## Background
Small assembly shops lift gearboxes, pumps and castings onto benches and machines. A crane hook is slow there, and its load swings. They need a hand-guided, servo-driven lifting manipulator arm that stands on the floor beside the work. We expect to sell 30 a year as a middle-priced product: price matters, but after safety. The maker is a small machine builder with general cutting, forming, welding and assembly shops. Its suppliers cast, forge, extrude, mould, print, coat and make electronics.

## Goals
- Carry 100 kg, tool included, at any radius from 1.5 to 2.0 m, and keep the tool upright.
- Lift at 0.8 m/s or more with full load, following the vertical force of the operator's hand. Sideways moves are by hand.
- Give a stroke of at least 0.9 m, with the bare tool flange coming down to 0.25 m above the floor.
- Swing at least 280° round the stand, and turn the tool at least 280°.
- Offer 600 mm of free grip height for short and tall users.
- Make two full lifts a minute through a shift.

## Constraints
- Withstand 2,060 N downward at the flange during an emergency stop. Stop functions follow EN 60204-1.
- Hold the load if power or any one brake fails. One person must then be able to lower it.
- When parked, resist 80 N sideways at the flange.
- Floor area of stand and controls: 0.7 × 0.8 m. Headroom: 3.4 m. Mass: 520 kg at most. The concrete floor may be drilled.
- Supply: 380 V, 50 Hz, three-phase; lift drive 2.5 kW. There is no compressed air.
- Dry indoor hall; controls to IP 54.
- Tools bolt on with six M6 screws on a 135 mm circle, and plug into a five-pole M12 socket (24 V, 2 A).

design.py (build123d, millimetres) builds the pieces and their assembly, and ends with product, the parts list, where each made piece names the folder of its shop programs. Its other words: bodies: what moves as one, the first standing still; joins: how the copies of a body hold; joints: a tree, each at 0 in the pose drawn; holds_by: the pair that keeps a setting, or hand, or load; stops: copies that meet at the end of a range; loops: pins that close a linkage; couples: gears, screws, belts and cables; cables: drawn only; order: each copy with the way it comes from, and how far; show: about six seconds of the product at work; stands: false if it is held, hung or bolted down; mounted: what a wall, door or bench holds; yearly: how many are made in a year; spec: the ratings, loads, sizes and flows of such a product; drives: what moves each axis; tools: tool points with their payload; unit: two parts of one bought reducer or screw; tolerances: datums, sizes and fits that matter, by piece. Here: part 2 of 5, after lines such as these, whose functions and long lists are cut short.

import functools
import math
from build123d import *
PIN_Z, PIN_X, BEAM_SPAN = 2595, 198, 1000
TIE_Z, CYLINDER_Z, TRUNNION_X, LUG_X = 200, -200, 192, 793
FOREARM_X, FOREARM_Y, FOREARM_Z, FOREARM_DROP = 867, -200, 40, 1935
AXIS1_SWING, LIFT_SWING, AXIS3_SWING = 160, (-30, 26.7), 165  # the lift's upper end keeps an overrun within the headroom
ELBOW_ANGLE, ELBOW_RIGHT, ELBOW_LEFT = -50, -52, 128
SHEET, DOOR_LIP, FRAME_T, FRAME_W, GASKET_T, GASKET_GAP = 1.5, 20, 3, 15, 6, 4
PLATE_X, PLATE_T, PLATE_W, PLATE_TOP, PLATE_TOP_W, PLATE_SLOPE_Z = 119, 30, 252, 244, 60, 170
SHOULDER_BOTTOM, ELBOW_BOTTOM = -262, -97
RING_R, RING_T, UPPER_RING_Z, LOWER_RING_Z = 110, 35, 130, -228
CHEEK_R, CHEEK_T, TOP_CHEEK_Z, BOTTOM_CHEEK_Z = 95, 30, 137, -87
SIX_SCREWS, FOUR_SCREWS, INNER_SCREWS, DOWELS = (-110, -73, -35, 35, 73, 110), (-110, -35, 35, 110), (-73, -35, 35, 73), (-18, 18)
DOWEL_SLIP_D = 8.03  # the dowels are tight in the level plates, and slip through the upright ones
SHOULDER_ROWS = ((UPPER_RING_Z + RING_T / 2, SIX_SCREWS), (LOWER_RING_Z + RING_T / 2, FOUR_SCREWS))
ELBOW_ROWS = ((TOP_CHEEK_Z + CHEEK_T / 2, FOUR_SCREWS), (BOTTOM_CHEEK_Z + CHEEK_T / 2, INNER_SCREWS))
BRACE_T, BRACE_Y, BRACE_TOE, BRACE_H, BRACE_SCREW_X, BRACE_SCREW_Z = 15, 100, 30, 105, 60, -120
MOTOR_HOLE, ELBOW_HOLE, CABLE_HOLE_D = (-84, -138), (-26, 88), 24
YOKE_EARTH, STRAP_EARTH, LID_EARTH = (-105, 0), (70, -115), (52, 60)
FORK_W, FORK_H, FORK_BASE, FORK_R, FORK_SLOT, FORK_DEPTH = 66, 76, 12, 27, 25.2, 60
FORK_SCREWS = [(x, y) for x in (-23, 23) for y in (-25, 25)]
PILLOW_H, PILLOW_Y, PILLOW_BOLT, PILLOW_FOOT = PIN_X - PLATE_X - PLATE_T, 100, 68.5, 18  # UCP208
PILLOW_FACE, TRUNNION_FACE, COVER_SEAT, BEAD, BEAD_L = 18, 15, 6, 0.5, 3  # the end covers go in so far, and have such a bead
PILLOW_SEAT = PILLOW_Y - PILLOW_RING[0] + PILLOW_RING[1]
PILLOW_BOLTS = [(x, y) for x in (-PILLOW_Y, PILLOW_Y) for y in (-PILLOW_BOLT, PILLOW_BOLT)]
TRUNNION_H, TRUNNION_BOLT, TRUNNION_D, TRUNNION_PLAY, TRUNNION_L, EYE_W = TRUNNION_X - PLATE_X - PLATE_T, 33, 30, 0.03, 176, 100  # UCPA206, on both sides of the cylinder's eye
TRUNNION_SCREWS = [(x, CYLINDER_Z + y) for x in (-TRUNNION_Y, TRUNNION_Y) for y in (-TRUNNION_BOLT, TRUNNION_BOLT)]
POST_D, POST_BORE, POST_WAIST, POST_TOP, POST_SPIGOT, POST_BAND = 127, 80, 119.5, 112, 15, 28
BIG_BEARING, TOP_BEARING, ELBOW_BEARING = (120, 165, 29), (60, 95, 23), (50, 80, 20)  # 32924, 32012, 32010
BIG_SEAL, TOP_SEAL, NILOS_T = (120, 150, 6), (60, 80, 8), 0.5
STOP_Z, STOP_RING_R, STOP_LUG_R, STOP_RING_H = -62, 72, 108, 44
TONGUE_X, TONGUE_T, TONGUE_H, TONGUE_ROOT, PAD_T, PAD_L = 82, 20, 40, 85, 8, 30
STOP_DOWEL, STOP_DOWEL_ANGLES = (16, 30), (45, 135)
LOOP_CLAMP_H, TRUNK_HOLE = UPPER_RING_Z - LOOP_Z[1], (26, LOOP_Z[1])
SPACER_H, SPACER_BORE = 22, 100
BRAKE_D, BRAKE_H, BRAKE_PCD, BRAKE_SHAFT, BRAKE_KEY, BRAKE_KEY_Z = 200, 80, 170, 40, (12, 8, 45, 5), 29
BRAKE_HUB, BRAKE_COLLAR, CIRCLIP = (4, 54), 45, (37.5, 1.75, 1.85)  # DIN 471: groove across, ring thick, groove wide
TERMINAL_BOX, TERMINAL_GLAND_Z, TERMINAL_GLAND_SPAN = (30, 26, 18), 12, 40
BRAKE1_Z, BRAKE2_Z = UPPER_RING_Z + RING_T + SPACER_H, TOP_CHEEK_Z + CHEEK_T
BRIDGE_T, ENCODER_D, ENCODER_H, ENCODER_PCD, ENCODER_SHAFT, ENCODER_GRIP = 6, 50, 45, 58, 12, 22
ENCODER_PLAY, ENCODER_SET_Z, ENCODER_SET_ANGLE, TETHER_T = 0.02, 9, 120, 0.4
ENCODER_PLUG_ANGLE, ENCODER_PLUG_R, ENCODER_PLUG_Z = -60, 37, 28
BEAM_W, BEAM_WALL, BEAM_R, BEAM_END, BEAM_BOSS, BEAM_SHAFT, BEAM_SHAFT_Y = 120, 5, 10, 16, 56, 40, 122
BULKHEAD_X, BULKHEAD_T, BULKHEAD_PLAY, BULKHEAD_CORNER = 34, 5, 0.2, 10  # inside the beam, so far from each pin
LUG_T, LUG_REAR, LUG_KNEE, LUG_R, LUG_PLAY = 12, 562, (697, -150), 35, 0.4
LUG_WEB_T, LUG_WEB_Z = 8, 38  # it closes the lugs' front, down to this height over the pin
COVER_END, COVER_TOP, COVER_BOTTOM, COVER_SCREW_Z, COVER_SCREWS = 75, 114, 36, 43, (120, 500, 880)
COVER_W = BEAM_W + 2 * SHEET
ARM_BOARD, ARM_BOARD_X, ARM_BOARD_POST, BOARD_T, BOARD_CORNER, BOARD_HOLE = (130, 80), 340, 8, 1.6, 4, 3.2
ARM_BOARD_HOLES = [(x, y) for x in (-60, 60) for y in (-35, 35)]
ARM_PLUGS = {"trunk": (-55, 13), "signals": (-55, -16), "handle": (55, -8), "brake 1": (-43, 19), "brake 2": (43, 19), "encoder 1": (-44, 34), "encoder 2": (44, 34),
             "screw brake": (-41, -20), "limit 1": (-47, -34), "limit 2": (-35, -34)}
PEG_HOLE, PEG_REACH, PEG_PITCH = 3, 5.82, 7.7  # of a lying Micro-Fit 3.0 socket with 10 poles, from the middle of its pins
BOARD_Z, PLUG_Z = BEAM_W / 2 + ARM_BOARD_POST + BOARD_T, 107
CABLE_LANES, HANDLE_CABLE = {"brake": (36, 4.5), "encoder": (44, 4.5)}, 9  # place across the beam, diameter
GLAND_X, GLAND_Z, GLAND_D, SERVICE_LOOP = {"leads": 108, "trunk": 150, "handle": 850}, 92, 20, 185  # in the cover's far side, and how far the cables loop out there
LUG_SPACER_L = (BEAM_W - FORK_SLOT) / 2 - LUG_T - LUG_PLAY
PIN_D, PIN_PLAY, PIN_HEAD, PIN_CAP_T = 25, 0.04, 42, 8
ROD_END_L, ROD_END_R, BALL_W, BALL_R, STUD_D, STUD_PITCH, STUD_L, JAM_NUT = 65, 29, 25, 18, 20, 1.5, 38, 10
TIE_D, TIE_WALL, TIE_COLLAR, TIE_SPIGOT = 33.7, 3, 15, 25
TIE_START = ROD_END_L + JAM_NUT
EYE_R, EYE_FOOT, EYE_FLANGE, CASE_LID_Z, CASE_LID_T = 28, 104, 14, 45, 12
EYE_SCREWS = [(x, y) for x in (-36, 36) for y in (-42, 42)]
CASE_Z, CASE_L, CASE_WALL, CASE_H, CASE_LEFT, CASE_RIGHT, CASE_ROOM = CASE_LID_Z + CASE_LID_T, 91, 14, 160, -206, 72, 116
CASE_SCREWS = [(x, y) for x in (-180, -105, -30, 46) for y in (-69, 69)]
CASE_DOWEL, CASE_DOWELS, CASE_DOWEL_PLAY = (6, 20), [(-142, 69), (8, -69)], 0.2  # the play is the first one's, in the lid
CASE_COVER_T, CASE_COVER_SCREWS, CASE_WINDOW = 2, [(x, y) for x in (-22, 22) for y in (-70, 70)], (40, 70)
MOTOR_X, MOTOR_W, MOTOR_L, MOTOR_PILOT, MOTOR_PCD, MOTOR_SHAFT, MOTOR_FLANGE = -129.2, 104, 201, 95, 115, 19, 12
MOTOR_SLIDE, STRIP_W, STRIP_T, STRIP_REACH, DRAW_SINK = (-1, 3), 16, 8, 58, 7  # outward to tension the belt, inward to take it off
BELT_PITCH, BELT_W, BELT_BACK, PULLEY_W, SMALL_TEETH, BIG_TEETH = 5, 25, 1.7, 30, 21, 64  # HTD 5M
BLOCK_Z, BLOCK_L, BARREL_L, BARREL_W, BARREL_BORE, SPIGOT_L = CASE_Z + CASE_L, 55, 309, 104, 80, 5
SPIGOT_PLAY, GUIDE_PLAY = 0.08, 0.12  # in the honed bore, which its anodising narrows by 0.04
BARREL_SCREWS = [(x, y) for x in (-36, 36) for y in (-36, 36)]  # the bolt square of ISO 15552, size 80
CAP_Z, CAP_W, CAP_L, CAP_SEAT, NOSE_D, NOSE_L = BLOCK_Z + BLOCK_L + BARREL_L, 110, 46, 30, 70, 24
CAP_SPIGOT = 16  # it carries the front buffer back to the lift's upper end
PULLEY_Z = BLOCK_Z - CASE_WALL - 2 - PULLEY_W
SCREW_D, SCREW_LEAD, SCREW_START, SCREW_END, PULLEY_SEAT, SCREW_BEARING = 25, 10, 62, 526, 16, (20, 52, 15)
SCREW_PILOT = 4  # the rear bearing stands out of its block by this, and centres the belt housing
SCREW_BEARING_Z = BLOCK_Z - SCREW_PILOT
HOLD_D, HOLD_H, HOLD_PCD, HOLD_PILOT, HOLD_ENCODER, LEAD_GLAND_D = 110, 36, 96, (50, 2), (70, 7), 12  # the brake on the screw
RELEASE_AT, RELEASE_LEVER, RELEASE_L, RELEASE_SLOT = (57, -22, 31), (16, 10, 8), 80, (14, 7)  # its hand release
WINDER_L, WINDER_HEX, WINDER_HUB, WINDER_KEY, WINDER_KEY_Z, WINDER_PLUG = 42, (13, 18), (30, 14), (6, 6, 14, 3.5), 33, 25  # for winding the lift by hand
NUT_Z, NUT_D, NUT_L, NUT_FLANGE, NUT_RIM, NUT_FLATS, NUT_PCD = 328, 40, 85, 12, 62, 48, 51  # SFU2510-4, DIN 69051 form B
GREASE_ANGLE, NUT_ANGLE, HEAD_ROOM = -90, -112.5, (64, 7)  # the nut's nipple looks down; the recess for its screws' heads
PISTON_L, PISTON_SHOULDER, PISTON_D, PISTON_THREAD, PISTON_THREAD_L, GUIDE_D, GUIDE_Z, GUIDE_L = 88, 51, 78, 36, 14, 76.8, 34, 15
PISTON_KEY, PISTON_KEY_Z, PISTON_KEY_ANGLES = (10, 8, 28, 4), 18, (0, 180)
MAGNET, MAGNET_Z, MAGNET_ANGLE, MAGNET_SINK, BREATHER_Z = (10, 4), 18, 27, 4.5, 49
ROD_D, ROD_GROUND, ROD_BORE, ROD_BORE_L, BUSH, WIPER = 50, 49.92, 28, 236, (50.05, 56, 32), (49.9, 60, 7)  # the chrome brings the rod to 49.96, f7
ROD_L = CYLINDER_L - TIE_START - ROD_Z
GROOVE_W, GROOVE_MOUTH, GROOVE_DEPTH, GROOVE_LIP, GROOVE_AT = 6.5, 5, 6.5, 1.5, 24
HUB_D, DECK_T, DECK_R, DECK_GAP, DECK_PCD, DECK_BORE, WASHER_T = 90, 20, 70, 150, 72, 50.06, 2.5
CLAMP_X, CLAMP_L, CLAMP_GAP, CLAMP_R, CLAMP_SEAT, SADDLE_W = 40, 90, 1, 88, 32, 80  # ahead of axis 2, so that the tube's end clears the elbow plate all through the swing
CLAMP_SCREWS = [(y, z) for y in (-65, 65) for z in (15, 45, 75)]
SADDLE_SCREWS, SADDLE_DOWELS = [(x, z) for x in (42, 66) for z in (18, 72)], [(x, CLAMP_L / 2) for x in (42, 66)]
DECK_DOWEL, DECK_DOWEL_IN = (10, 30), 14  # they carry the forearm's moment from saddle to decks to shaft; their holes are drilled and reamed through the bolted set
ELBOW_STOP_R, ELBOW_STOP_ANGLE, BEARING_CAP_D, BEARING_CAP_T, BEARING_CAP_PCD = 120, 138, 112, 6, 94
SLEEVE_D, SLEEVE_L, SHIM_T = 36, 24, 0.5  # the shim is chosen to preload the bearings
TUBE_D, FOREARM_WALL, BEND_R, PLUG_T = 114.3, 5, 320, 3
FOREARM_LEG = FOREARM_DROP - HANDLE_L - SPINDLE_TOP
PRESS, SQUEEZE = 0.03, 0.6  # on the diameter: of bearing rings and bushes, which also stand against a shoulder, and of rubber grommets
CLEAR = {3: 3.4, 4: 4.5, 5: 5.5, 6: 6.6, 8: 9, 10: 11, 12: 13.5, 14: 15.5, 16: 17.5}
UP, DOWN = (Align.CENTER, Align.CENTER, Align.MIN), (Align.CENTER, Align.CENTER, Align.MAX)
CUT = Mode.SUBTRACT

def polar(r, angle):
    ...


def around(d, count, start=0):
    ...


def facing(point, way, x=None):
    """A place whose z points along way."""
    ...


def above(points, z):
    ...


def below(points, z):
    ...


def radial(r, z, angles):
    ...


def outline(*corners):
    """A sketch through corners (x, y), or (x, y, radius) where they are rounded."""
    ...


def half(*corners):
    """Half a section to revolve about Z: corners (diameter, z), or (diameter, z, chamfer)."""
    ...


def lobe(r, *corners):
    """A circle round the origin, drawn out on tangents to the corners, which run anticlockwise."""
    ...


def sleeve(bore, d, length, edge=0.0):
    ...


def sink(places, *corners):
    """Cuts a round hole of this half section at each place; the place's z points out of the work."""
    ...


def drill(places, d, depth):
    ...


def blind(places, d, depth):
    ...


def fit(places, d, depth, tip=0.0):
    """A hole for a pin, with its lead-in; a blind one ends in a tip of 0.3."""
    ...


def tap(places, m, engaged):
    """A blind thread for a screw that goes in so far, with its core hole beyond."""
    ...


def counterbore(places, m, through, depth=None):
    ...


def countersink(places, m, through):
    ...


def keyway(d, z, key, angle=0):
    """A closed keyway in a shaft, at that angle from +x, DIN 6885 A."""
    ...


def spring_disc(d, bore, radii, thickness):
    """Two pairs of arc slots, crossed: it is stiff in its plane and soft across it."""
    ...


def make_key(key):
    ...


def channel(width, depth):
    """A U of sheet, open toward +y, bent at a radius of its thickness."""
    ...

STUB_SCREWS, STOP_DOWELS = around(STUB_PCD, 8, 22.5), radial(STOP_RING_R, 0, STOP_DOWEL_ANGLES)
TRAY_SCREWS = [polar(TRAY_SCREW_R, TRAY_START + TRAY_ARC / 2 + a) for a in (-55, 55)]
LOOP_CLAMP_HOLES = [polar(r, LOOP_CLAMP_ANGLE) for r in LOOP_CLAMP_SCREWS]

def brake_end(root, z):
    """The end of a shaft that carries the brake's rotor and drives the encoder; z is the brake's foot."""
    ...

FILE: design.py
def make_stop_collar():
    """The lug's flanks lie along the tongue's pads at both ends of the swing. Two dowels key it to the post."""
    flank = [Vector(x, TONGUE_T / 2 + PAD_T).rotate(Axis.Z, AXIS1_SWING) for x in (STOP_RING_R - 12, STOP_LUG_R)]
    tip = flank[0] + (flank[1] - flank[0]) * ((-STOP_LUG_R - flank[0].X) / (flank[1].X - flank[0].X))
    with BuildPart() as part:
        with BuildSketch() as sketch:
            Circle(STOP_RING_R)
            add(outline((flank[0].X, flank[0].Y), (tip.X, tip.Y, 2), (tip.X, -tip.Y, 2), (flank[0].X, -flank[0].Y)))
            fillet([v for v in sketch.vertices() if -STOP_RING_R < v.X < 0], 9)
            Circle(POST_WAIST / 2 + 0.25, mode=CUT)
        extrude(amount=STOP_RING_H / 2, both=True)
        drill(STOP_DOWELS, STOP_DOWEL[0], STOP_RING_R / 3)
        tap(above(TRAY_SCREWS, STOP_RING_H / 2), 4, 6)
    return part.part


def make_stop_tongue():
    """Welded to the back of the shoulder plate."""
    with BuildPart() as part:
        extrude(outline((TONGUE_X, -TONGUE_H / 2), (PLATE_X, TONGUE_H / 2 - TONGUE_ROOT), (PLATE_X, TONGUE_H / 2), (TONGUE_X, TONGUE_H / 2)), TONGUE_T)
    return part.part


def yoke_blank(r, thickness, screws):
    """A level plate of a yoke, drilled in the edge that meets the upright plate."""
    with BuildPart() as part:
        extrude(lobe(r, (PLATE_X - 25, -PLATE_W / 2), (PLATE_X, -PLATE_W / 2), (PLATE_X, PLATE_W / 2), (PLATE_X - 25, PLATE_W / 2)), thickness)
        tap([facing((PLATE_X, y, thickness / 2), (1, 0, 0)) for y in screws], 10, 21)
        fit([facing((PLATE_X, y, thickness / 2), (1, 0, 0)) for y in DOWELS], 8, 20, 0.3)
    return part.part


def seat(place, d, depth, beyond, through):
    """A bearing's seat with its lead-in, and the narrower bore beyond its shoulder."""
    sink([place], (0, 0), (d + 2, 0), (d, -1), (d, -depth), (beyond, -depth), (beyond, -through), (0, -through))


BRAKE_SCREWS = around(BRAKE_PCD, 3, 60)
BRACE_FEET = below([(BRACE_SCREW_X, y) for y in (-BRACE_Y, BRACE_Y)], 0)


def make_upper_ring_plate():
    with BuildPart() as part:
        add(yoke_blank(RING_R, RING_T, SIX_SCREWS))
        seat(Pos(0, 0, RING_T), TOP_BEARING[1] - PRESS, TOP_BEARING[2], TOP_SEAL[1], RING_T)
        drill(above(BRAKE_SCREWS, RING_T), 8, RING_T)
        tap(below(TRAY_SCREWS + LOOP_CLAMP_HOLES, 0), 4, 6)
    return part.part


def make_lower_ring_plate():
    with BuildPart() as part:
        add(yoke_blank(RING_R, RING_T, FOUR_SCREWS))
        seat(Rot(180, 0, 0), BIG_BEARING[1] - PRESS, BIG_BEARING[2], BIG_SEAL[1], RING_T)
        countersink(BRACE_FEET, 8, RING_T)
    return part.part


def make_yoke_brace():
    length = PLATE_X - BRACE_TOE
    with BuildPart() as part:
        extrude(outline((-length, 0), (0, 0), (0, BRACE_H), (-28, BRACE_H), (-length, 28)), BRACE_T)
        tap([facing((BRACE_SCREW_X - PLATE_X, 0, BRACE_T / 2), (0, -1, 0)), facing((0, BRACE_SCREW_Z - LOWER_RING_Z - RING_T, BRACE_T / 2), (1, 0, 0))], 8, 15)
    return part.part


FORK_FEET = below([(x, TIE_Z + y) for x, y in FORK_SCREWS], 0)


def row_screws(rows):
    return above([(x, y) for y, row in rows for x in row], PLATE_T)


def row_dowels(rows):
    return above([(x, y) for y, _ in rows for x in DOWELS], PLATE_T)


def upright_plate(bottom, rows, *cable_holes):
    """x runs across, y up, and the face at z = PLATE_T looks at the beam."""
    side = [(PLATE_W / 2 - 10, bottom), (PLATE_W / 2, bottom + 10), (PLATE_W / 2, PLATE_SLOPE_Z), (PLATE_TOP_W / 2, PLATE_TOP)]
    with BuildPart() as part:
        extrude(outline(*side, *[(-x, y) for x, y in reversed(side)]), PLATE_T)
        counterbore(row_screws(rows), 10, PLATE_T)
        fit(row_dowels(rows), DOWEL_SLIP_D, PLATE_T)
        drill(above(PILLOW_BOLTS, PLATE_T), 14, PLATE_T)
        counterbore(FORK_FEET, 10, PLATE_T)
        drill(above(cable_holes, PLATE_T), CABLE_HOLE_D, PLATE_T)
    return part.part


BRACE_SCREWS = above([(x, BRACE_SCREW_Z) for x in (-BRACE_Y, BRACE_Y)], PLATE_T)


def make_shoulder_plate():
    with BuildPart() as part:
        add(upright_plate(SHOULDER_BOTTOM, SHOULDER_ROWS, TRUNK_HOLE, MOTOR_HOLE))
        counterbore(BRACE_SCREWS, 8, PLATE_T)
        counterbore(below(TRUNNION_SCREWS, 0), 14, PLATE_T)
        tap(below([YOKE_EARTH], 0) + above([STRAP_EARTH], PLATE_T), 4, 6)
    return part.part


def make_tie_fork():
    with BuildPart() as part:
        corners = [(-FORK_H / 2, FORK_BASE - PILLOW_H), (-FORK_H / 2, -PILLOW_H), (FORK_H / 2, -PILLOW_H), (FORK_H / 2, FORK_BASE - PILLOW_H)]
        extrude(Plane.YZ * lobe(FORK_R, *corners), FORK_W / 2, both=True)
        with Locations((0, 0, FORK_R - FORK_DEPTH)):
            Box(FORK_SLOT, FORK_H, 2 * PILLOW_H, align=UP, mode=CUT)
        fit([facing((way * FORK_W / 2, 0, 0), (way, 0, 0)) for way in (-1, 1)], PIN_D, FORK_W / 2)
        tap(below(FORK_SCREWS, -PILLOW_H), 10, 16)
    return part.part


def make_brake_spacer():
    with BuildPart() as part:
        add(sleeve(SPACER_BORE, 2 * RING_R, SPACER_H, 1))
        drill(above(BRAKE_SCREWS, SPACER_H), CLEAR[8], SPACER_H)
    return part.part


BRAKE_BOX = Rot(0, 0, 8) * Pos(88, 0, BRAKE_H)


def make_brake_body():
    """Friction flange, dust band and magnet, with the coil's groove and a terminal box that has a gland on each side."""
    d = BRAKE_D
    with BuildPart() as part:
        revolve(half((66, 0), (d, 0, 1), (d, 22), (d - 2, 22), (d - 2, 24), (d, 24), (d, 46, 1), (d - 10, 46), (d - 10, BRAKE_H, 2),
                     (150, BRAKE_H), (148, BRAKE_H - 2), (124, BRAKE_H - 2), (122, BRAKE_H), (62, BRAKE_H), (62, 38), (92, 38), (92, 68), (140, 68), (140, 38), (156, 38), (156, 11), (66, 11)), Axis.Z)
        with Locations(BRAKE_BOX):
            Box(*TERMINAL_BOX, align=UP)
        with Locations(BRAKE_BOX * Pos(0, 0, TERMINAL_GLAND_Z)):
            Cylinder(5, TERMINAL_GLAND_SPAN, rotation=(90, 0, 0))
        drill(above(BRAKE_SCREWS, BRAKE_H), CLEAR[8], BRAKE_H)
    return part.part


def make_brake_rotor():
    """Hub and friction disc as one"""
    low, high = BRAKE_HUB
    with BuildPart() as part:
        revolve(half((BRAKE_SHAFT, low, 0.5), (60, low), (60, 13), (112, 13), (112, 11), (150, 11), (150, 24), (112, 24), (112, 22), (60, 22), (60, high), (BRAKE_SHAFT, high, 0.5)), Axis.Z)
        with Locations((BRAKE_SHAFT / 2, 0, 0)):
            Box(6.6, BRAKE_KEY[0], 2 * BRAKE_H, mode=CUT)
    return part.part


ENCODER_SCREWS = around(ENCODER_PCD, 3)


def make_encoder_bridge():
    with BuildPart() as part:
        with BuildSketch():
            add(outline(*[(*corner, 10) for corner in around(BRAKE_PCD + 40, 3, 60)]))
            Circle(ENCODER_D / 2, mode=CUT)
        extrude(amount=BRIDGE_T)
        drill(above(BRAKE_SCREWS, BRIDGE_T), CLEAR[8], BRIDGE_T)
        drill(above(ENCODER_SCREWS, BRIDGE_T), 3, BRIDGE_T)
    return part.part


def make_encoder():
    """It rides on the shaft, and stands only on the middle of its tether."""
    with BuildPart() as part:
        revolve(half((20.1, TETHER_T), (28, TETHER_T), (28, 4), (ENCODER_D, 4, 1), (ENCODER_D, ENCODER_H, 3), (0, ENCODER_H), (0, 30), (20.1, 30)), Axis.Z)
        with Locations(*radial(ENCODER_PLUG_R, ENCODER_PLUG_Z, [ENCODER_PLUG_ANGLE])):
            Cylinder(7, ENCODER_PLUG_R / 2, align=DOWN)
        drill(radial(ENCODER_D / 2, ENCODER_SET_Z, [ENCODER_SET_ANGLE]), CLEAR[3], ENCODER_D / 2)
    return part.part


def make_encoder_tether():
    """The spring that keeps the encoder from turning and gives way to the shaft's run-out"""
    with BuildPart() as part:
        add(spring_disc(ENCODER_PCD + 8, 22, (16, 23), TETHER_T))
        drill(above(ENCODER_SCREWS, TETHER_T), CLEAR[3], TETHER_T)
    return part.part


def make_encoder_hub():
    with BuildPart() as part:
        add(sleeve(ENCODER_SHAFT, 20, 28))
        drill(radial(10, ENCODER_SET_Z, [0]), 3, 10)
    return part.part


# ================================================================ Beam and tie rod
def cover_seat(x, d):
    """The recess and groove for a bearing's end cover."""
    groove, lip = d + 2 * BEAD + 0.2, BEAD_L - COVER_SEAT
    sink([facing((x, 0, 0), (1, 0, 0))], (0, 10), (d + 2, 10), (d + 2, 0), (d, -1.5), (d, lip), (groove, lip), (groove, -COVER_SEAT), (0, -COVER_SEAT))


@functools.cache
def make_pillow_block():
    """The shaft lies along x, the cover's side is +x, and the foot stands PILLOW_H under the origin."""
    with BuildPart() as part:
        extrude(Plane.YZ * lobe(50, (-54, PILLOW_FOOT - PILLOW_H), (54, PILLOW_FOOT - PILLOW_H)), PILLOW_FACE, both=True)
        with Locations((0, 0, -PILLOW_H)):
            Box(54, 184, PILLOW_FOOT, align=UP)
            Box(54, 184, 5, align=DOWN, mode=CUT)
        revolve(half((0, 48), (8, 48), (8, 54), (4.5, 55), (6.5, 58), (4, 61), (0, 61)), Axis.Z)  # grease nipple
        drill([facing((27, 0, 0), (1, 0, 0))], 60, 54)
        cover_seat(PILLOW_FACE, 80)
        drill(above([(0, -PILLOW_BOLT), (0, PILLOW_BOLT)], PILLOW_FOOT - PILLOW_H), 17, PILLOW_FOOT)
    return part.part


@functools.cache
def make_trunnion_block():
    with BuildPart() as part:
        extrude(Plane.YZ * lobe(40, (-47, 12 - TRUNNION_H), (47, 12 - TRUNNION_H)), TRUNNION_FACE, both=True)
        with Locations((0, 0, -TRUNNION_H)):
            Box(48, 96, 12, align=UP)
        drill([facing((24, 0, 0), (1, 0, 0))], 46, 48)
        cover_seat(TRUNNION_FACE, 60)
        blind(below([(0, -TRUNNION_BOLT), (0, TRUNNION_BOLT)], -TRUNNION_H), 14, 18)
    return part.part


@functools.cache
def make_insert_ring(bore, d, length, plain):
    """The inner ring of a pillow block with its balls; the end with the set screws is at z = 0."""
    low, high = length - plain - 8, length - plain + 8
    with BuildPart() as part:
        revolve(half((bore, 0, 0.5), (d - 8, 0), (d - 8, low), (d - 0.1, low), (d - 0.1, high), (d - 8, high), (d - 8, length), (bore, length, 0.5)), Axis.Z)
    return part.part


@functools.cache
def make_end_cover(d, height):
    """Its bead snaps into a groove of the housing."""
    with BuildPart() as part:
        revolve(half((d - 4, 0), (d - 0.4, 0), (d + 2 * BEAD, BEAD_L - 1), (d + 2 * BEAD, BEAD_L - 0.4), (d, BEAD_L), (d, height, 2), (0, height), (0, height - 2), (d - 4, height - 2, 1)), Axis.Z)
    return part.part


COVER_HOLES = [(x, way) for x in COVER_SCREWS for way in (-1, 1)]


def make_beam():
    with BuildPart() as part:
        with BuildSketch(Plane.YZ.offset(-BEAM_END)):
            RectangleRounded(BEAM_W, BEAM_W, BEAM_R)
            RectangleRounded(BEAM_W - 2 * BEAM_WALL, BEAM_W - 2 * BEAM_WALL, BEAM_R - BEAM_WALL, mode=CUT)
        extrude(amount=BEAM_SPAN + 2 * BEAM_END)
        drill([facing((x, BEAM_W / 2, 0), (0, 1, 0)) for x in (0, BEAM_SPAN)], BEAM_BOSS + 0.1, BEAM_W)
        drill([facing((x, way * BEAM_W / 2, COVER_SCREW_Z), (0, way, 0)) for x, way in COVER_HOLES], 4, BEAM_WALL)
        drill(above([(ARM_BOARD_X + x, y) for x, y in ARM_BOARD_HOLES], BEAM_W / 2), 3, BEAM_WALL)
    return part.part


def make_beam_bulkhead():
    """Welded in along its four sides before the shafts go in, it keeps the beam's end square under the forearm's twist. Its clipped corners vent and drain the beam."""
    side = BEAM_W - 2 * BEAM_WALL - BULKHEAD_PLAY
    with BuildPart() as part:
        with BuildSketch() as sketch:
            Rectangle(side, side)
            chamfer(sketch.vertices(), BULKHEAD_CORNER)
        extrude(amount=BULKHEAD_T)
    return part.part


def make_beam_shaft():
    end = [(BEAM_BOSS, PILLOW_SEAT, 2.5), (BEAM_SHAFT - 0.02, PILLOW_SEAT), (BEAM_SHAFT - 0.02, BEAM_SHAFT_Y, 1), (0, BEAM_SHAFT_Y)]
    with BuildPart() as part:
        revolve(half(*[(d, -z, *edge) for d, z, *edge in reversed(end)], *end), Axis.Z)
    return part.part


def make_lug():
    """Its pin is at the origin."""
    top, rear, knee = -CYLINDER_Z - BEAM_W / 2, LUG_REAR - LUG_X, (LUG_KNEE[0] - LUG_X, LUG_KNEE[1] - CYLINDER_Z)
    with BuildPart() as part:
        extrude(outline((rear, top), (rear, top - 8), (*knee, 10), (knee[0], -LUG_R, LUG_R), (LUG_R, -LUG_R, LUG_R), (LUG_R, top)), LUG_T)
        fit([Rot(180, 0, 0)], PIN_D, LUG_T)
    return part.part


def make_lug_web():
    with BuildPart() as part:
        Box(BEAM_W - 2 * LUG_T, -CYLINDER_Z - BEAM_W / 2 - LUG_WEB_Z, LUG_WEB_T, align=(Align.CENTER, Align.MIN, Align.MIN))
    return part.part


def make_beam_cover():
    """Its top lies at z = 0 and its sides point up."""
    with BuildPart() as part:
        extrude(Plane.YZ * channel(COVER_W, COVER_TOP - COVER_BOTTOM), BEAM_SPAN / 2 - COVER_END, both=True)
        drill([facing((x - BEAM_SPAN / 2, way * COVER_W / 2, COVER_TOP - COVER_SCREW_Z), (0, way, 0)) for x, way in COVER_HOLES], CLEAR[4], SHEET)
        drill([facing((x - BEAM_SPAN / 2, -COVER_W / 2, COVER_TOP - GLAND_Z), (0, -1, 0)) for x in GLAND_X.values()], GLAND_D + 0.4, SHEET)
    return part.part


def board(size, holes, sockets=()):
    with BuildPart() as part:
        with BuildSketch():
            RectangleRounded(*size, BOARD_CORNER)
            with Locations(*holes):
                Circle(BOARD_HOLE / 2, mode=CUT)
            for x, y in sockets:
                with Locations(*[(x + math.copysign(PEG_REACH, x), y + way * PEG_PITCH / 2) for way in (-1, 1)]):
                    Circle(PEG_HOLE / 2, mode=CUT)
        extrude(amount=BOARD_T)
    return part.part


def make_arm_board():
    return board(ARM_BOARD, ARM_BOARD_HOLES, (ARM_PLUGS["signals"], ARM_PLUGS["handle"]))


def make_cable_block():
    """Shuts an end of the beam's cover and grips the leads of a brake and an encoder."""
    foot = BEAM_W / 2 - BEAM_R / 2
    with BuildPart() as part:
        with BuildSketch(Plane.YZ):
            add(outline((-BEAM_W / 2, foot), (BEAM_W / 2, foot), (BEAM_W / 2, COVER_TOP - SHEET, SHEET), (-BEAM_W / 2, COVER_TOP - SHEET, SHEET)))
            RectangleRounded(BEAM_W, BEAM_W, BEAM_R, mode=CUT)
            for y, d in CABLE_LANES.values():
                with Locations((y, PLUG_Z)):
                    Circle(d / 2, mode=CUT)
        extrude(amount=5, both=True)
    return part.part


def make_tie_tube():
    with BuildPart() as part:
        add(sleeve(TIE_D - 2 * TIE_WALL, TIE_D, BEAM_SPAN - 2 * (TIE_START + TIE_COLLAR)))
        drill(radial(TIE_D / 2, 2 * TIE_SPIGOT, [0]), 3, 2 * TIE_WALL)  # vents it while it is welded
    return part.part


def stud(z):
    """The stud for a rod end, from the shoulder at z."""
    return (STUD_D - 2.4, z), (STUD_D - 2.4, z + 3), (STUD_D, z + 3), (STUD_D, z + STUD_L, 1.2), (0, z + STUD_L)


def make_tie_end():
    spigot = TIE_D - 2 * TIE_WALL - 0.4
    with BuildPart() as part:
        revolve(half((0, -TIE_COLLAR - TIE_SPIGOT), (spigot, -TIE_COLLAR - TIE_SPIGOT, 1), (spigot, -TIE_COLLAR), (TIE_D, -TIE_COLLAR, 1), (TIE_D, 0, 1), *stud(0)), Axis.Z)
    return part.part


@functools.cache
def make_rod_end():
    """The pin lies along y, the shank points to +x; with its clamp lugs and grease nipple."""
    with BuildPart() as part:
        Cylinder(ROD_END_R, 21, rotation=(90, 0, 0))
        with Locations((ROD_END_L / 2, 0, 0)):
            Box(ROD_END_L - 6, 21, 44)
        with Locations(Pos(ROD_END_L, 0, 0) * Rot(0, 90, 0)):
            Cylinder(16, 32, align=DOWN)
        with Locations(*[(ROD_END_L - 13, 0, z) for z in (-20, 20)]):
            Cylinder(8, 30, rotation=(90, 0, 0))
        with Locations(Rot(0, 35, 0)):
            Cylinder(3, ROD_END_R + 9, align=UP)
        Sphere(BALL_R + 0.03, mode=CUT)
        drill([facing((ROD_END_L, 0, 0), (1, 0, 0))], STUD_D, 32)
    return part.part


@functools.cache
def make_rod_end_ball():
    with BuildPart() as part:
        Sphere(BALL_R)
        Box(50, 50, BALL_W, mode=Mode.INTERSECT)
        Cylinder(PIN_D / 2, 50, mode=CUT)
    return part.part


def pin(length):
    with BuildPart() as part:
        revolve(half((0, -PIN_CAP_T), (PIN_HEAD, -PIN_CAP_T, 2), (PIN_HEAD, 0, 0.5), (PIN_D - 1, 0), (PIN_D - 1, 2), (PIN_D - PIN_PLAY, 2), (PIN_D - PIN_PLAY, length, 1), (0, length)), Axis.Z)
        tap([Pos(0, 0, length)], 8, 12)
    return part.part


def make_tie_pin():
    return pin(FORK_W)


def make_lug_pin():
    return pin(BEAM_W)


def make_pin_cap():
    with BuildPart() as part:
        revolve(half((0, 0), (PIN_HEAD, 0, 0.5), (PIN_HEAD, PIN_CAP_T, 2), (0, PIN_CAP_T)), Axis.Z)
        countersink([Pos(0, 0, PIN_CAP_T)], 8, PIN_CAP_T)
    return part.part


def make_lug_spacer():
    """Welded to the inside of a lug, on a mandrel."""
    return sleeve(PIN_D + 0.4, 40, LUG_SPACER_L, 1)


# ================================================================ Cylinder
def make_trunnion_shaft():
    with BuildPart() as part:
        revolve(half((0, 0), (TRUNNION_D - TRUNNION_PLAY, 0, 1), (TRUNNION_D - TRUNNION_PLAY, TRUNNION_L, 1), (0, TRUNNION_L)), Axis.Z)
    return part.part


EYE_SET = facing((0, -EYE_R, 0), (0, -1, 0))


def make_cylinder_eye():
    neck = CASE_LID_Z - EYE_FLANGE
    with BuildPart() as part:
        with BuildSketch(Plane.YZ):
            Circle(EYE_R)
            add(outline((EYE_R, 0), (EYE_R, neck), (EYE_FOOT / 2, neck), (EYE_FOOT / 2, CASE_LID_Z), (-EYE_FOOT / 2, CASE_LID_Z), (-EYE_FOOT / 2, neck), (-EYE_R, neck), (-EYE_R, 0)))
        extrude(amount=EYE_W / 2, both=True)
        fit([facing((-EYE_W / 2, 0, 0), (-1, 0, 0))], TRUNNION_D, EYE_W)
        drill(below(EYE_SCREWS, neck), CLEAR[8], EYE_FLANGE)
        drill([EYE_SET], 8, EYE_R)
    return part.part


def case_outline():
    return outline(*[(x, y, 3) for x, y in ((CASE_LEFT, -CASE_H / 2), (CASE_RIGHT, -CASE_H / 2), (CASE_RIGHT, CASE_H / 2), (CASE_LEFT, CASE_H / 2))])


HOLD_SCREWS = around(HOLD_PCD, 3, 60)


def make_belt_lid():
    """The dowel beside the screw sets it on the housing, the far one clocks it, and its recess centres the screw's brake. The plugged hole lies on the motor's axis."""
    with BuildPart() as part:
        extrude(case_outline(), CASE_LID_T)
        drill(above(CASE_SCREWS, CASE_LID_T), CLEAR[6], CASE_LID_T)
        drill(above(EYE_SCREWS, CASE_LID_T), 8, CASE_LID_T)
        drill(above(HOLD_SCREWS, CASE_LID_T), 5, CASE_LID_T)
        drill(below([LID_EARTH], 0), 4, CASE_LID_T)
        drill(below([(MOTOR_X, 0)], 0), WINDER_PLUG, CASE_LID_T)
        for place, play in zip(above(CASE_DOWELS, CASE_LID_T), (CASE_DOWEL_PLAY, 0)):
            fit([place], CASE_DOWEL[0] + play, CASE_LID_T)
        fit([Pos(0, 0, CASE_LID_T)], HOLD_PILOT[0], HOLD_PILOT[1] + 1)
    return part.part


CASE_ENDS = [facing((x, 0, CASE_L / 2), (way, 0, 0), (0, 0, 1)) for x, way in ((CASE_LEFT, -1), (CASE_RIGHT, 1))]
MOTOR_SCREWS = around(MOTOR_PCD, 4, 45)
MOTOR_SLOT_X, MOTOR_SLOT_L, MOTOR_OPENING = MOTOR_X + sum(MOTOR_SLIDE) / 2, MOTOR_SLIDE[1] - MOTOR_SLIDE[0], MOTOR_PILOT + 0.2
MOTOR_PITCH = 2 * MOTOR_SCREWS[0][0]
DRAW_SCREWS = [facing((CASE_LEFT, way * MOTOR_PITCH / 2, CASE_L - CASE_WALL - STRIP_T / 2), (-1, 0, 0)) for way in (-1, 1)]

def make_belt_housing():
    """Two screws draw the motor along its slots and keep the belt taut; the windows are for checking it."""
    with BuildPart() as part:
        extrude(case_outline(), CASE_L)
        with BuildSketch():
            with Locations(((CASE_LEFT + CASE_RIGHT) / 2, 0)):
                RectangleRounded(CASE_RIGHT - CASE_LEFT - 2 * CASE_WALL, CASE_ROOM, 20)
        extrude(amount=CASE_L - CASE_WALL, mode=CUT)
        sink([Pos(0, 0, CASE_L)], (0, 0), (SCREW_BEARING[1] + 1, 0), (SCREW_BEARING[1], -0.5), (SCREW_BEARING[1], -SCREW_PILOT), (38, -SCREW_PILOT), (38, -CASE_WALL), (0, -CASE_WALL))
        with BuildSketch(Plane.XY.offset(CASE_L)), Locations((MOTOR_SLOT_X, 0)):
            SlotCenterToCenter(MOTOR_SLOT_L, MOTOR_OPENING)
            with Locations(*MOTOR_SCREWS):
                SlotCenterToCenter(MOTOR_SLOT_L, CLEAR[8])
        extrude(amount=-CASE_WALL, mode=CUT)
        counterbore(below(BARREL_SCREWS, CASE_L - CASE_WALL), 8, CASE_WALL)
        tap(below(CASE_SCREWS, 0), 6, 13)
        fit(below(CASE_DOWELS, 0), CASE_DOWEL[0], CASE_DOWEL[1] / 2 + 2, 0.3)
        counterbore(DRAW_SCREWS, 4, CASE_WALL + 1, DRAW_SINK)
        with BuildSketch(*CASE_ENDS):
            RectangleRounded(*CASE_WINDOW, 10)
        extrude(amount=-CASE_WALL, mode=CUT)
        tap([end * hole for end in CASE_ENDS for hole in above(CASE_COVER_SCREWS, 0)], 4, 6)
    return part.part


def make_nut_strip():
    """Takes two of the motor's screws, so that they need no spanner inside, and a draw screw in its end."""
    with BuildPart() as part:
        with BuildSketch():
            SlotCenterToCenter(MOTOR_PITCH, STRIP_W)
            Rectangle(STRIP_REACH, STRIP_W, align=(Align.MAX, Align.CENTER))
        extrude(amount=STRIP_T)
        drill(above([(-MOTOR_PITCH / 2, 0), (MOTOR_PITCH / 2, 0)], STRIP_T), 8, STRIP_T)
        tap([facing((-STRIP_REACH, 0, STRIP_T / 2), (-1, 0, 0))], 4, 7)
    return part.part


def make_belt_cover():
    with BuildPart() as part:
        with BuildSketch():
            RectangleRounded(CASE_L - 1, CASE_H - 4, 2)
            with Locations(*CASE_COVER_SCREWS):
                Circle(CLEAR[4] / 2, mode=CUT)
        extrude(amount=CASE_COVER_T)
    return part.part


LEAD_GLAND = Pos(HOLD_H + HOLD_ENCODER[1] / 2 - CASE_L / 2, 0, CASE_COVER_T)


def make_lead_cover():
    with BuildPart() as part:
        add(make_belt_cover())
        drill([LEAD_GLAND], LEAD_GLAND_D + 0.4, CASE_COVER_T)
        with BuildSketch(), Locations((RELEASE_AT[2] - CASE_L / 2 + (RELEASE_SLOT[0] - RELEASE_SLOT[1]) / 2, -RELEASE_AT[1])):
            SlotOverall(*RELEASE_SLOT)
        extrude(amount=CASE_COVER_T, mode=CUT)
    return part.part


def make_screw_brake():
    """It holds the screw itself, so that the load doesn't hang on the belt."""
    pilot, (x, y, z), (length, width, height) = HOLD_PILOT[0] - PRESS, RELEASE_AT, RELEASE_LEVER
    with BuildPart() as part:
        revolve(half((32, -HOLD_PILOT[1]), (pilot, -HOLD_PILOT[1], 0.3), (pilot, 0), (HOLD_D, 0, 1), (HOLD_D, HOLD_H, 1), (32, HOLD_H), (32, 32), (86, 32), (86, 25.7), (32, 25.7)), Axis.Z)
        drill(above(HOLD_SCREWS, HOLD_H), CLEAR[5], HOLD_H)
        with Locations((x - length / 2, y, z - height / 2)):
            Box(length + 1, width + 1, HOLD_H, align=UP, mode=CUT)
    return part.part


def make_release_lever():
    """Tipped 10 degrees away from the lid, it draws the brake's armature back; the brake's springs return it. Its linkage is left off"""
    length, width, height = RELEASE_LEVER
    with BuildPart() as part:
        Box(width, height, length, align=DOWN)
        drill([Pos()], 6, 12)
    return part.part


def make_release_handle():
    with BuildPart() as part:
        revolve(half((0, -10), (6, -10, 0.5), (6, RELEASE_L - 10), (0, RELEASE_L - 10)), Axis.Z)
        with Locations((0, 0, RELEASE_L - 10)):
            Sphere(10)
    return part.part


def make_winding_stub():
    """With the screw's brake released by hand, a ratchet on its hexagon winds the load up or down against the motor's closed brake: 16 N m, 16 a turn."""
    flats, length = WINDER_HEX
    with BuildPart() as part:
        with BuildSketch():
            RegularPolygon(flats / 2 - 0.05, 6, major_radius=False)
        extrude(amount=length)
        revolve(half((0, length), (MOTOR_SHAFT - 0.02, length, 0.5), (MOTOR_SHAFT - 0.02, WINDER_L, 0.5), (0, WINDER_L)), Axis.Z)
        keyway(MOTOR_SHAFT, WINDER_KEY_Z, WINDER_KEY)
    return part.part


def make_winding_plug():
    with BuildPart() as part:
        revolve(half((0, -10), (WINDER_PLUG, -10, 1), (WINDER_PLUG, 0), (WINDER_PLUG + 5, 0), (WINDER_PLUG + 5, 4, 1), (0, 4)), Axis.Z)
        with Locations((0, 0, 4)):
            Box(18, 2.5, 2.5, align=DOWN, mode=CUT)
    return part.part


def make_screw_brake_rotor():
    """It is captive in the brake, and its hub keeps the pulley on the screw. Hub and friction disc as one"""
    key, low, high = PULLEY_KEYS[PULLEY_SEAT], SCREW_START - CASE_Z, PULLEY_Z - CASE_Z - 0.5
    with BuildPart() as part:
        revolve(half((PULLEY_SEAT, low), (30, low), (30, 26), (84, 26), (84, 32), (30, 32), (30, high), (PULLEY_SEAT, high, 0.5)), Axis.Z)
        with Locations((PULLEY_SEAT / 2, 0, 0)):
            Box(2 * (key[1] - key[3]) + 0.6, key[0], 2 * high, mode=CUT)
    return part.part


BREATHER = radial(BARREL_W / 2, BREATHER_Z, [0])
GREASE_PLUG = radial(BARREL_W / 2, NUT_Z + NUT_FLANGE / 2 - BLOCK_Z - BLOCK_L, [GREASE_ANGLE])[0]


def make_bearing_block():
    """Of its three bearings, the front two share the thrust. The breather's hole lets the rod draw air."""
    with BuildPart() as part:
        with BuildSketch():
            RectangleRounded(BARREL_W, BARREL_W, 8)
        extrude(amount=BLOCK_L)
        Cylinder((BARREL_BORE - SPIGOT_PLAY) / 2, BLOCK_L + SPIGOT_L, align=UP)
        seat(Rot(180, 0, 0), SCREW_BEARING[1], 3 * SCREW_BEARING[2] - SCREW_PILOT, 40, 3 * SCREW_BEARING[2] - SCREW_PILOT + 1)
        drill([Pos(0, 0, BLOCK_L + SPIGOT_L)], *HEAD_ROOM)
        drill([Pos(0, 0, BLOCK_L + SPIGOT_L)], ROD_BORE, BLOCK_L)
        drill(above(BARREL_SCREWS, BLOCK_L), CLEAR[8], BLOCK_L)
        sink(BREATHER, (0, 3), (6, 3), (6, -10), (5, -10), (5, -BARREL_W / 2), (0, -BARREL_W / 2))
    return part.part


def barrel_section(bore=BARREL_BORE):
    """Two T-slots for sensors in each side, and two keyways in the bore."""
    with BuildSketch() as sketch:
        RectangleRounded(BARREL_W, BARREL_W, 8)
        with PolarLocations(BARREL_W / 2, 4), Locations((0, -GROOVE_AT), (0, GROOVE_AT)):
            Rectangle(2 * GROOVE_DEPTH, GROOVE_MOUTH, mode=CUT)
            with Locations((-(GROOVE_DEPTH + GROOVE_LIP) / 2, 0)):
                Rectangle(GROOVE_DEPTH - GROOVE_LIP, GROOVE_W, mode=CUT)
        Circle(bore / 2, mode=CUT)
        with PolarLocations(BARREL_BORE / 2, len(PISTON_KEY_ANGLES)):
            Rectangle(8, PISTON_KEY[0] + 0.4, mode=CUT)
    return sketch.sketch


def make_barrel():
    """With the beam level, the ball nut's grease nipple stands over the plug in its underside."""
    with BuildPart() as part:
        extrude(barrel_section(), BARREL_L)
        tap(above(BARREL_SCREWS, BARREL_L) + below(BARREL_SCREWS, 0), 8, 20)
        drill([GREASE_PLUG], 8, BARREL_W / 4)
    return part.part


def make_front_cap():
    top = CAP_L + NOSE_L
    with BuildPart() as part:
        with BuildSketch():
            RectangleRounded(CAP_W, CAP_W, 8)
        extrude(amount=CAP_L)
        with BuildSketch(Plane.XY.offset(CAP_SEAT)):
            with Locations(*[(1.5 * x, 1.5 * y) for x, y in BARREL_SCREWS]):
                RectangleRounded(52, 52, 9)
        extrude(amount=CAP_L, mode=CUT)
        Cylinder(NOSE_D / 2, top, align=UP)
        Cylinder((BARREL_BORE - SPIGOT_PLAY) / 2, CAP_SPIGOT, align=DOWN)
        seat(Pos(0, 0, top), WIPER[1], WIPER[2], BUSH[1] - PRESS, WIPER[2] + BUSH[2])
        drill(below([(0, 0)], -CAP_SPIGOT), ROD_D + 2, CAP_SPIGOT + CAP_L)
        drill(above(BARREL_SCREWS, CAP_SEAT), CLEAR[8], CAP_SEAT)
    return part.part


PULLEY_KEYS = {MOTOR_SHAFT: (6, 6, 20, 3.5), PULLEY_SEAT: (5, 5, 25, 3)}
SCREW_KEYS, MOTOR_KEY_Z = (PULLEY_Z + PULLEY_W / 2, CASE_Z + 25), PULLEY_Z + 19


def make_ball_screw():
    shoulder = SCREW_BEARING_Z + 3 * SCREW_BEARING[2]
    with BuildPart() as part:
        revolve(half((0, SCREW_START), (PULLEY_SEAT, SCREW_START, 1), (PULLEY_SEAT, PULLEY_Z + PULLEY_W), (SCREW_BEARING[0], PULLEY_Z + PULLEY_W, 0.7), (SCREW_BEARING[0], shoulder),
                     (SCREW_D, shoulder), (SCREW_D, SCREW_END, 1.5), (0, SCREW_END)), Axis.Z)
        for z in SCREW_KEYS:
            keyway(PULLEY_SEAT, z, PULLEY_KEYS[PULLEY_SEAT])
    return part.part


NUT_SCREWS = [polar(NUT_PCD / 2, NUT_ANGLE + side + step) for side in (0, 180) for step in (-45, 0, 45)]


def make_ball_nut():
    """With a flush grease nipple in its flange's rim."""
    with BuildPart() as part:
        revolve(half((SCREW_D + 0.1, 0), (NUT_RIM, 0, 0.5), (NUT_RIM, NUT_FLANGE), (NUT_D - 0.04, NUT_FLANGE), (NUT_D - 0.04, NUT_L, 1), (SCREW_D + 0.1, NUT_L)), Axis.Z)
        Box(2 * NUT_RIM, NUT_FLATS, 2 * NUT_L, rotation=(0, 0, NUT_ANGLE), mode=Mode.INTERSECT)
        drill(below(NUT_SCREWS, 0), CLEAR[6], NUT_FLANGE)
        sink(radial(NUT_RIM / 2, NUT_FLANGE / 2, [GREASE_ANGLE]), (0, 0), (6, 0), (2, -2), (2, -NUT_RIM / 3), (0, -NUT_RIM / 3))
    return part.part


def make_piston():
    """Its rear face and its shoulder meet the buffers; its neck passes into the front cap."""
    lip, thread = GUIDE_Z + GUIDE_L, PISTON_L - PISTON_THREAD_L
    with BuildPart() as part:
        revolve(half((NUT_D, 0, 0.5), (PISTON_D, 0, 1), (PISTON_D, GUIDE_Z), (GUIDE_D, GUIDE_Z), (GUIDE_D, lip), (PISTON_D, lip), (PISTON_D, PISTON_SHOULDER, 0.8),
                     (ROD_D, PISTON_SHOULDER), (ROD_D, PISTON_L, 0.5), (PISTON_THREAD, PISTON_L), (PISTON_THREAD, thread), (NUT_D, thread)), Axis.Z)
        tap(below(NUT_SCREWS, 0), 6, 13)
        for angle in PISTON_KEY_ANGLES:
            keyway(PISTON_D, PISTON_KEY_Z, PISTON_KEY, angle)
        blind(radial(PISTON_D / 2, MAGNET_Z, [MAGNET_ANGLE]), MAGNET[0] + 0.2, MAGNET_SINK)  # for the limit switches' magnet
    return part.part


def make_piston_key():
    """The two share the screw's torque, and slide greased in the barrel's hard-anodised keyways."""
    return make_key(PISTON_KEY)


def make_piston_rod():
    """Its shoulder takes the thrust; the thread only holds it in the piston."""
    d, end = PISTON_THREAD, -PISTON_THREAD_L
    with BuildPart() as part:
        revolve(half((ROD_BORE, end, 0.5), (d, end, 1.2), (d, -3), (d - 2.4, -3), (d - 2.4, 0), (ROD_GROUND, 0, 0.5), (ROD_GROUND, ROD_L, 1.5), *stud(ROD_L), (0, end + ROD_BORE_L), (ROD_BORE, end + ROD_BORE_L)), Axis.Z)
    return part.part


def tip_radius(teeth):
    return teeth * BELT_PITCH / (2 * math.pi) - 0.57


def make_pulley(teeth, bore):
    key = PULLEY_KEYS[bore]
    with BuildPart() as part:
        with BuildSketch():
            Circle(tip_radius(teeth))
            with PolarLocations(tip_radius(teeth) - 0.6, teeth):
                Circle(1.55, mode=CUT)
        extrude(amount=PULLEY_W)
        if teeth == SMALL_TEETH:
            with Locations((0, 0, 1), (0, 0, PULLEY_W - 1)):
                Cylinder(tip_radius(teeth) + 3, 2)
            Cylinder(WINDER_HUB[0] / 2, WINDER_HUB[1], align=DOWN)
            drill(radial(WINDER_HUB[0] / 2, -WINDER_HUB[1] / 2, [180]), 5, WINDER_HUB[0] / 2)
        drill([Pos(0, 0, PULLEY_W)], bore, 2 * PULLEY_W)
        drill(radial(tip_radius(teeth), PULLEY_W / 2, [180]), 5, tip_radius(teeth))
        with Locations((bore / 2, 0, 0)):
            Box(2 * (key[1] - key[3]) + 0.6, key[0], 2 * PULLEY_W, mode=CUT)
    return part.part


def make_belt():
    """Its back, without the teeth"""
    with BuildPart() as part:
        with BuildSketch():
            for grown, mode in ((BELT_BACK, Mode.ADD), (0, CUT)):
                big, small = tip_radius(BIG_TEETH) + grown, tip_radius(SMALL_TEETH) + grown
                angle = math.degrees(math.acos((big - small) / MOTOR_X))
                (a, b), (c, d) = polar(big, angle), polar(small, angle)
                with BuildLine():
                    ThreePointArc((a, -b), (big, 0), (a, b))
                    Line((a, b), (MOTOR_X + c, d))
                    ThreePointArc((MOTOR_X + c, d), (MOTOR_X - small, 0), (MOTOR_X + c, -d))
                    Line((MOTOR_X + c, -d), (a, -b))
                make_face(mode=mode)
        extrude(amount=BELT_W)
    return part.part


MOTOR_PLUG, MOTOR_CAP_Z = (0, -MOTOR_W / 2 - 24, MOTOR_L - 62), 180
MOTOR_STATOR, MOTOR_BRAKE, MOTOR_ENCODER = (52, 88, 22, 108), (20, 76, 138, 30), (12, 50, 174, 20)  # bore, across, from, length


def make_motor_housing():
    with BuildPart() as part:
        with BuildSketch():
            RectangleRounded(MOTOR_W, MOTOR_W, 6)
        extrude(amount=MOTOR_L)
        with BuildSketch(Plane.XY.offset(MOTOR_FLANGE)):
            with Locations(*[(1.3 * x, 1.3 * y) for x, y in MOTOR_SCREWS]):
                RectangleRounded(40, 40, 7)
        extrude(amount=MOTOR_L, mode=CUT)
        with BuildSketch(Plane.XY.offset(MOTOR_FLANGE + 8)):  # ribs along the corners
            with PolarLocations(MOTOR_W / 2, 4), Locations(*[(0, y) for y in (-28, -23, 23, 28)]):
                Rectangle(4, 2)
        extrude(amount=MOTOR_CAP_Z - MOTOR_FLANGE - 16, mode=CUT)
        with BuildSketch(Plane.XY.offset(MOTOR_CAP_Z)):  # the end cap's seam
            Rectangle(MOTOR_W, MOTOR_W)
            Rectangle(MOTOR_W - 2, MOTOR_W - 2, mode=CUT)
        extrude(amount=1.5, mode=CUT)
        revolve(half((MOTOR_SHAFT + 0.1, -3), (MOTOR_PILOT, -3, 0.5), (MOTOR_PILOT, 0), (MOTOR_SHAFT + 0.1, 0)), Axis.Z)
        with Locations((0, -MOTOR_W / 2, MOTOR_L - 28)):  # angled plug
            Cylinder(14, 76, rotation=(90, 0, 0))
        with Locations(MOTOR_PLUG):
            Cylinder(13, 40, align=UP)
        revolve(half((0, -3), (MOTOR_SHAFT + 0.1, -3), (MOTOR_SHAFT + 0.1, 16), (MOTOR_STATOR[1], 16), (MOTOR_STATOR[1], 134), (MOTOR_BRAKE[1], 134), (MOTOR_BRAKE[1], 171),
                     (MOTOR_ENCODER[1], 171), (MOTOR_ENCODER[1], MOTOR_L - 4), (0, MOTOR_L - 4)), Axis.Z, mode=CUT)
        drill(above(MOTOR_SCREWS, MOTOR_FLANGE), CLEAR[8], MOTOR_FLANGE)
    return part.part


def make_motor_rotor():
    magnets, (_, _, low, length) = MOTOR_STATOR[0] - 1, MOTOR_STATOR
    with BuildPart() as part:
        revolve(half((0, -40), (MOTOR_SHAFT, -40, 0.5), (MOTOR_SHAFT, low), (magnets, low), (magnets, low + length), (MOTOR_BRAKE[0] - 0.1, low + length), (MOTOR_BRAKE[0] - 0.1, 170),
                     (MOTOR_ENCODER[0] - 0.1, 170), (MOTOR_ENCODER[0] - 0.1, 190), (0, 190)), Axis.Z)
        keyway(MOTOR_SHAFT, MOTOR_KEY_Z - BLOCK_Z, PULLEY_KEYS[MOTOR_SHAFT])
    return part.part


SWITCH_SCREW = facing((0, 0, 11), (1, 0, 0))


def make_limit_switch():
    """Its set screw bears on the slot's floor and jams it under the lips."""
    with BuildPart() as part:
        Box(GROOVE_DEPTH - GROOVE_LIP - 0.3, GROOVE_W - 0.3, 30, align=(Align.MAX, Align.CENTER, Align.CENTER))
        drill([SWITCH_SCREW], 3, GROOVE_DEPTH)
    return part.part


# ================================================================ Axis 2 and forearm
ELBOW_STOPS = [polar(ELBOW_STOP_R, 180 + way * ELBOW_STOP_ANGLE) for way in (-1, 1)]
BEARING_CAP_SCREWS = around(BEARING_CAP_PCD, 6, 30)
DECK_Z = (FOREARM_Z - DECK_GAP / 2 - DECK_T, FOREARM_Z + DECK_GAP / 2)
ELBOW_BEARING_Z = (DECK_Z[0] - WASHER_T - NILOS_T, DECK_Z[1] + DECK_T + WASHER_T + NILOS_T)
HUB_SCREWS, HUB_DOWELS = around(DECK_PCD, 6), around(DECK_PCD, 3, 30)
DECK_SCREWS, DECK_DOWELS = ([(CLAMP_X + z, FOREARM_Y + x) for x, z in holes] for holes in (SADDLE_SCREWS, SADDLE_DOWELS))


def make_elbow_plate():
    return upright_plate(ELBOW_BOTTOM, ELBOW_ROWS, ELBOW_HOLE)


def make_top_cheek():
    with BuildPart() as part:
        add(yoke_blank(CHEEK_R, CHEEK_T, FOUR_SCREWS))
        seat(Rot(180, 0, 0), ELBOW_BEARING[1] - PRESS, ELBOW_BEARING_Z[1] + ELBOW_BEARING[2] - TOP_CHEEK_Z, 70, CHEEK_T)
        drill(above(BRAKE_SCREWS, CHEEK_T), 8, CHEEK_T)
        drill(above(ELBOW_STOPS, CHEEK_T), 16, CHEEK_T)
    return part.part


def make_bottom_cheek():
    with BuildPart() as part:
        add(yoke_blank(CHEEK_R, CHEEK_T, INNER_SCREWS))
        seat(Rot(180, 0, 0), ELBOW_BEARING[1], CHEEK_T, 70, CHEEK_T + 1)
        tap(below(BEARING_CAP_SCREWS, 0), 6, 10)
    return part.part


def make_bearing_cap():
    top, d = ELBOW_BEARING_Z[0] - ELBOW_BEARING[2] - SHIM_T - BOTTOM_CHEEK_Z, ELBOW_BEARING[1] - 0.1
    with BuildPart() as part:
        revolve(half((0, -BEARING_CAP_T), (BEARING_CAP_D, -BEARING_CAP_T, 1), (BEARING_CAP_D, 0, 0.3), (d, 0), (d, top, 0.5), (72, top, 0.3), (72, 3), (0, 3)), Axis.Z)
        countersink(below(BEARING_CAP_SCREWS, -BEARING_CAP_T), 6, BEARING_CAP_T)
    return part.part


def on_hub(points):
    """Places on the two faces that the decks lie on, the lower first."""
    return below(points, DECK_Z[0] + DECK_T) + above(points, DECK_Z[1])


def make_elbow_shaft():
    d, low, high = ELBOW_BEARING[0] + PRESS, ELBOW_BEARING_Z[0] - ELBOW_BEARING[2], ELBOW_BEARING_Z[1] + ELBOW_BEARING[2]
    with BuildPart() as part:
        revolve(half((0, low), (d, low, 1), (d, DECK_Z[0] + DECK_T), (HUB_D, DECK_Z[0] + DECK_T, 0.5), (HUB_D, DECK_Z[1], 0.5), (d, DECK_Z[1]), (d, high, 1), *brake_end(high, BRAKE2_Z)), Axis.Z)
        tap(on_hub(HUB_SCREWS), 8, 14)
        blind(on_hub(HUB_DOWELS), DECK_DOWEL[0], DECK_DOWEL_IN + 2)
        keyway(BRAKE_SHAFT, BRAKE2_Z + BRAKE_KEY_Z, BRAKE_KEY)
    return part.part


def deck_screws(points, upper):
    return above(points, DECK_T) if upper else below(points, 0)


def deck(upper):
    """Its two slanted edges meet the stop sleeves at the ends of the swing."""
    lean = math.degrees(math.acos((DECK_R + SLEEVE_D / 2) / ELBOW_STOP_R))
    corners = []
    for x, angle in ((CLAMP_X, -ELBOW_STOP_ANGLE - ELBOW_RIGHT - lean), (CLAMP_X + CLAMP_L, ELBOW_STOP_ANGLE - ELBOW_LEFT + lean)):
        nx, ny = polar(1, angle)
        corners.append((x, (DECK_R - x * nx) / ny))
    with BuildPart() as part:
        with BuildSketch() as sketch:
            add(lobe(DECK_R, corners[0], (CLAMP_X, FOREARM_Y + CLAMP_GAP), (CLAMP_X + CLAMP_L, FOREARM_Y + CLAMP_GAP), corners[1]))
            fillet(sketch.vertices().sort_by_distance((*corners[0], 0))[0], 12)
        extrude(amount=DECK_T)
        sink([Pos(0, 0, DECK_T) if not upper else Rot(180, 0, 0)], (0, 0), (DECK_BORE + 2, 0), (DECK_BORE, -1), (DECK_BORE, -DECK_T), (0, -DECK_T))
        counterbore(deck_screws(HUB_SCREWS, upper), 8, DECK_T)
        counterbore(deck_screws(DECK_SCREWS, upper), 10, DECK_T)
        fit(deck_screws(HUB_DOWELS + DECK_DOWELS, upper), DECK_DOWEL[0], DECK_T)
    return part.part


def make_upper_deck():
    return deck(True)


def make_lower_deck():
    return deck(False)


def make_saddle():
    """The forearm lies along z."""
    with BuildPart() as part:
        with BuildSketch():
            add(outline((CLAMP_GAP, -DECK_GAP / 2), (SADDLE_W, -DECK_GAP / 2), (SADDLE_W, DECK_GAP / 2), (CLAMP_GAP, DECK_GAP / 2)))
            Circle(TUBE_D / 2, mode=CUT)
        extrude(amount=CLAMP_L)
        tap([facing((CLAMP_GAP, y, z), (-1, 0, 0)) for y, z in CLAMP_SCREWS], 10, 17)
        tap([facing((x, way * DECK_GAP / 2, z), (0, way, 0)) for x, z in SADDLE_SCREWS for way in (-1, 1)], 10, 16)
        blind([facing((x, way * DECK_GAP / 2, z), (0, way, 0)) for x, z in SADDLE_DOWELS for way in (-1, 1)], DECK_DOWEL[0], DECK_DOWEL_IN + 2)
        drill([facing((SADDLE_W, 0, CLAMP_L / 2), (1, 0, 0))], CABLE_HOLE_D, SADDLE_W)
    return part.part


CLAMP_SEATS = [facing((-CLAMP_SEAT, y, z), (-1, 0, 0)) for y, z in CLAMP_SCREWS]


def make_clamp_cap():
    with BuildPart() as part:
        with BuildSketch():
            Circle(CLAMP_R)
            Circle(TUBE_D / 2, mode=CUT)
            with Locations((CLAMP_R - CLAMP_GAP, 0)):
                Rectangle(2 * CLAMP_R, 2 * CLAMP_R, mode=CUT)
        extrude(amount=CLAMP_L)
        counterbore([place * Pos(0, 0, 40) for place in CLAMP_SEATS], 10, 40 + CLAMP_SEAT, 40)
    return part.part


FOREARM_START = CLAMP_X + PLUG_T


def make_forearm():
    with BuildPart() as part:
        with BuildLine(Plane.XZ):
            FilletPolyline((FOREARM_START, 0), (FOREARM_X, 0), (FOREARM_X, -FOREARM_LEG), radius=BEND_R)
        with BuildSketch(Plane.YZ.offset(FOREARM_START)):
            Circle(TUBE_D / 2)
            Circle(TUBE_D / 2 - FOREARM_WALL, mode=CUT)
        sweep()
        drill([facing((CLAMP_X + CLAMP_L / 2, TUBE_D / 2, 0), (0, 1, 0))], CABLE_HOLE_D, 20)
    return part.part
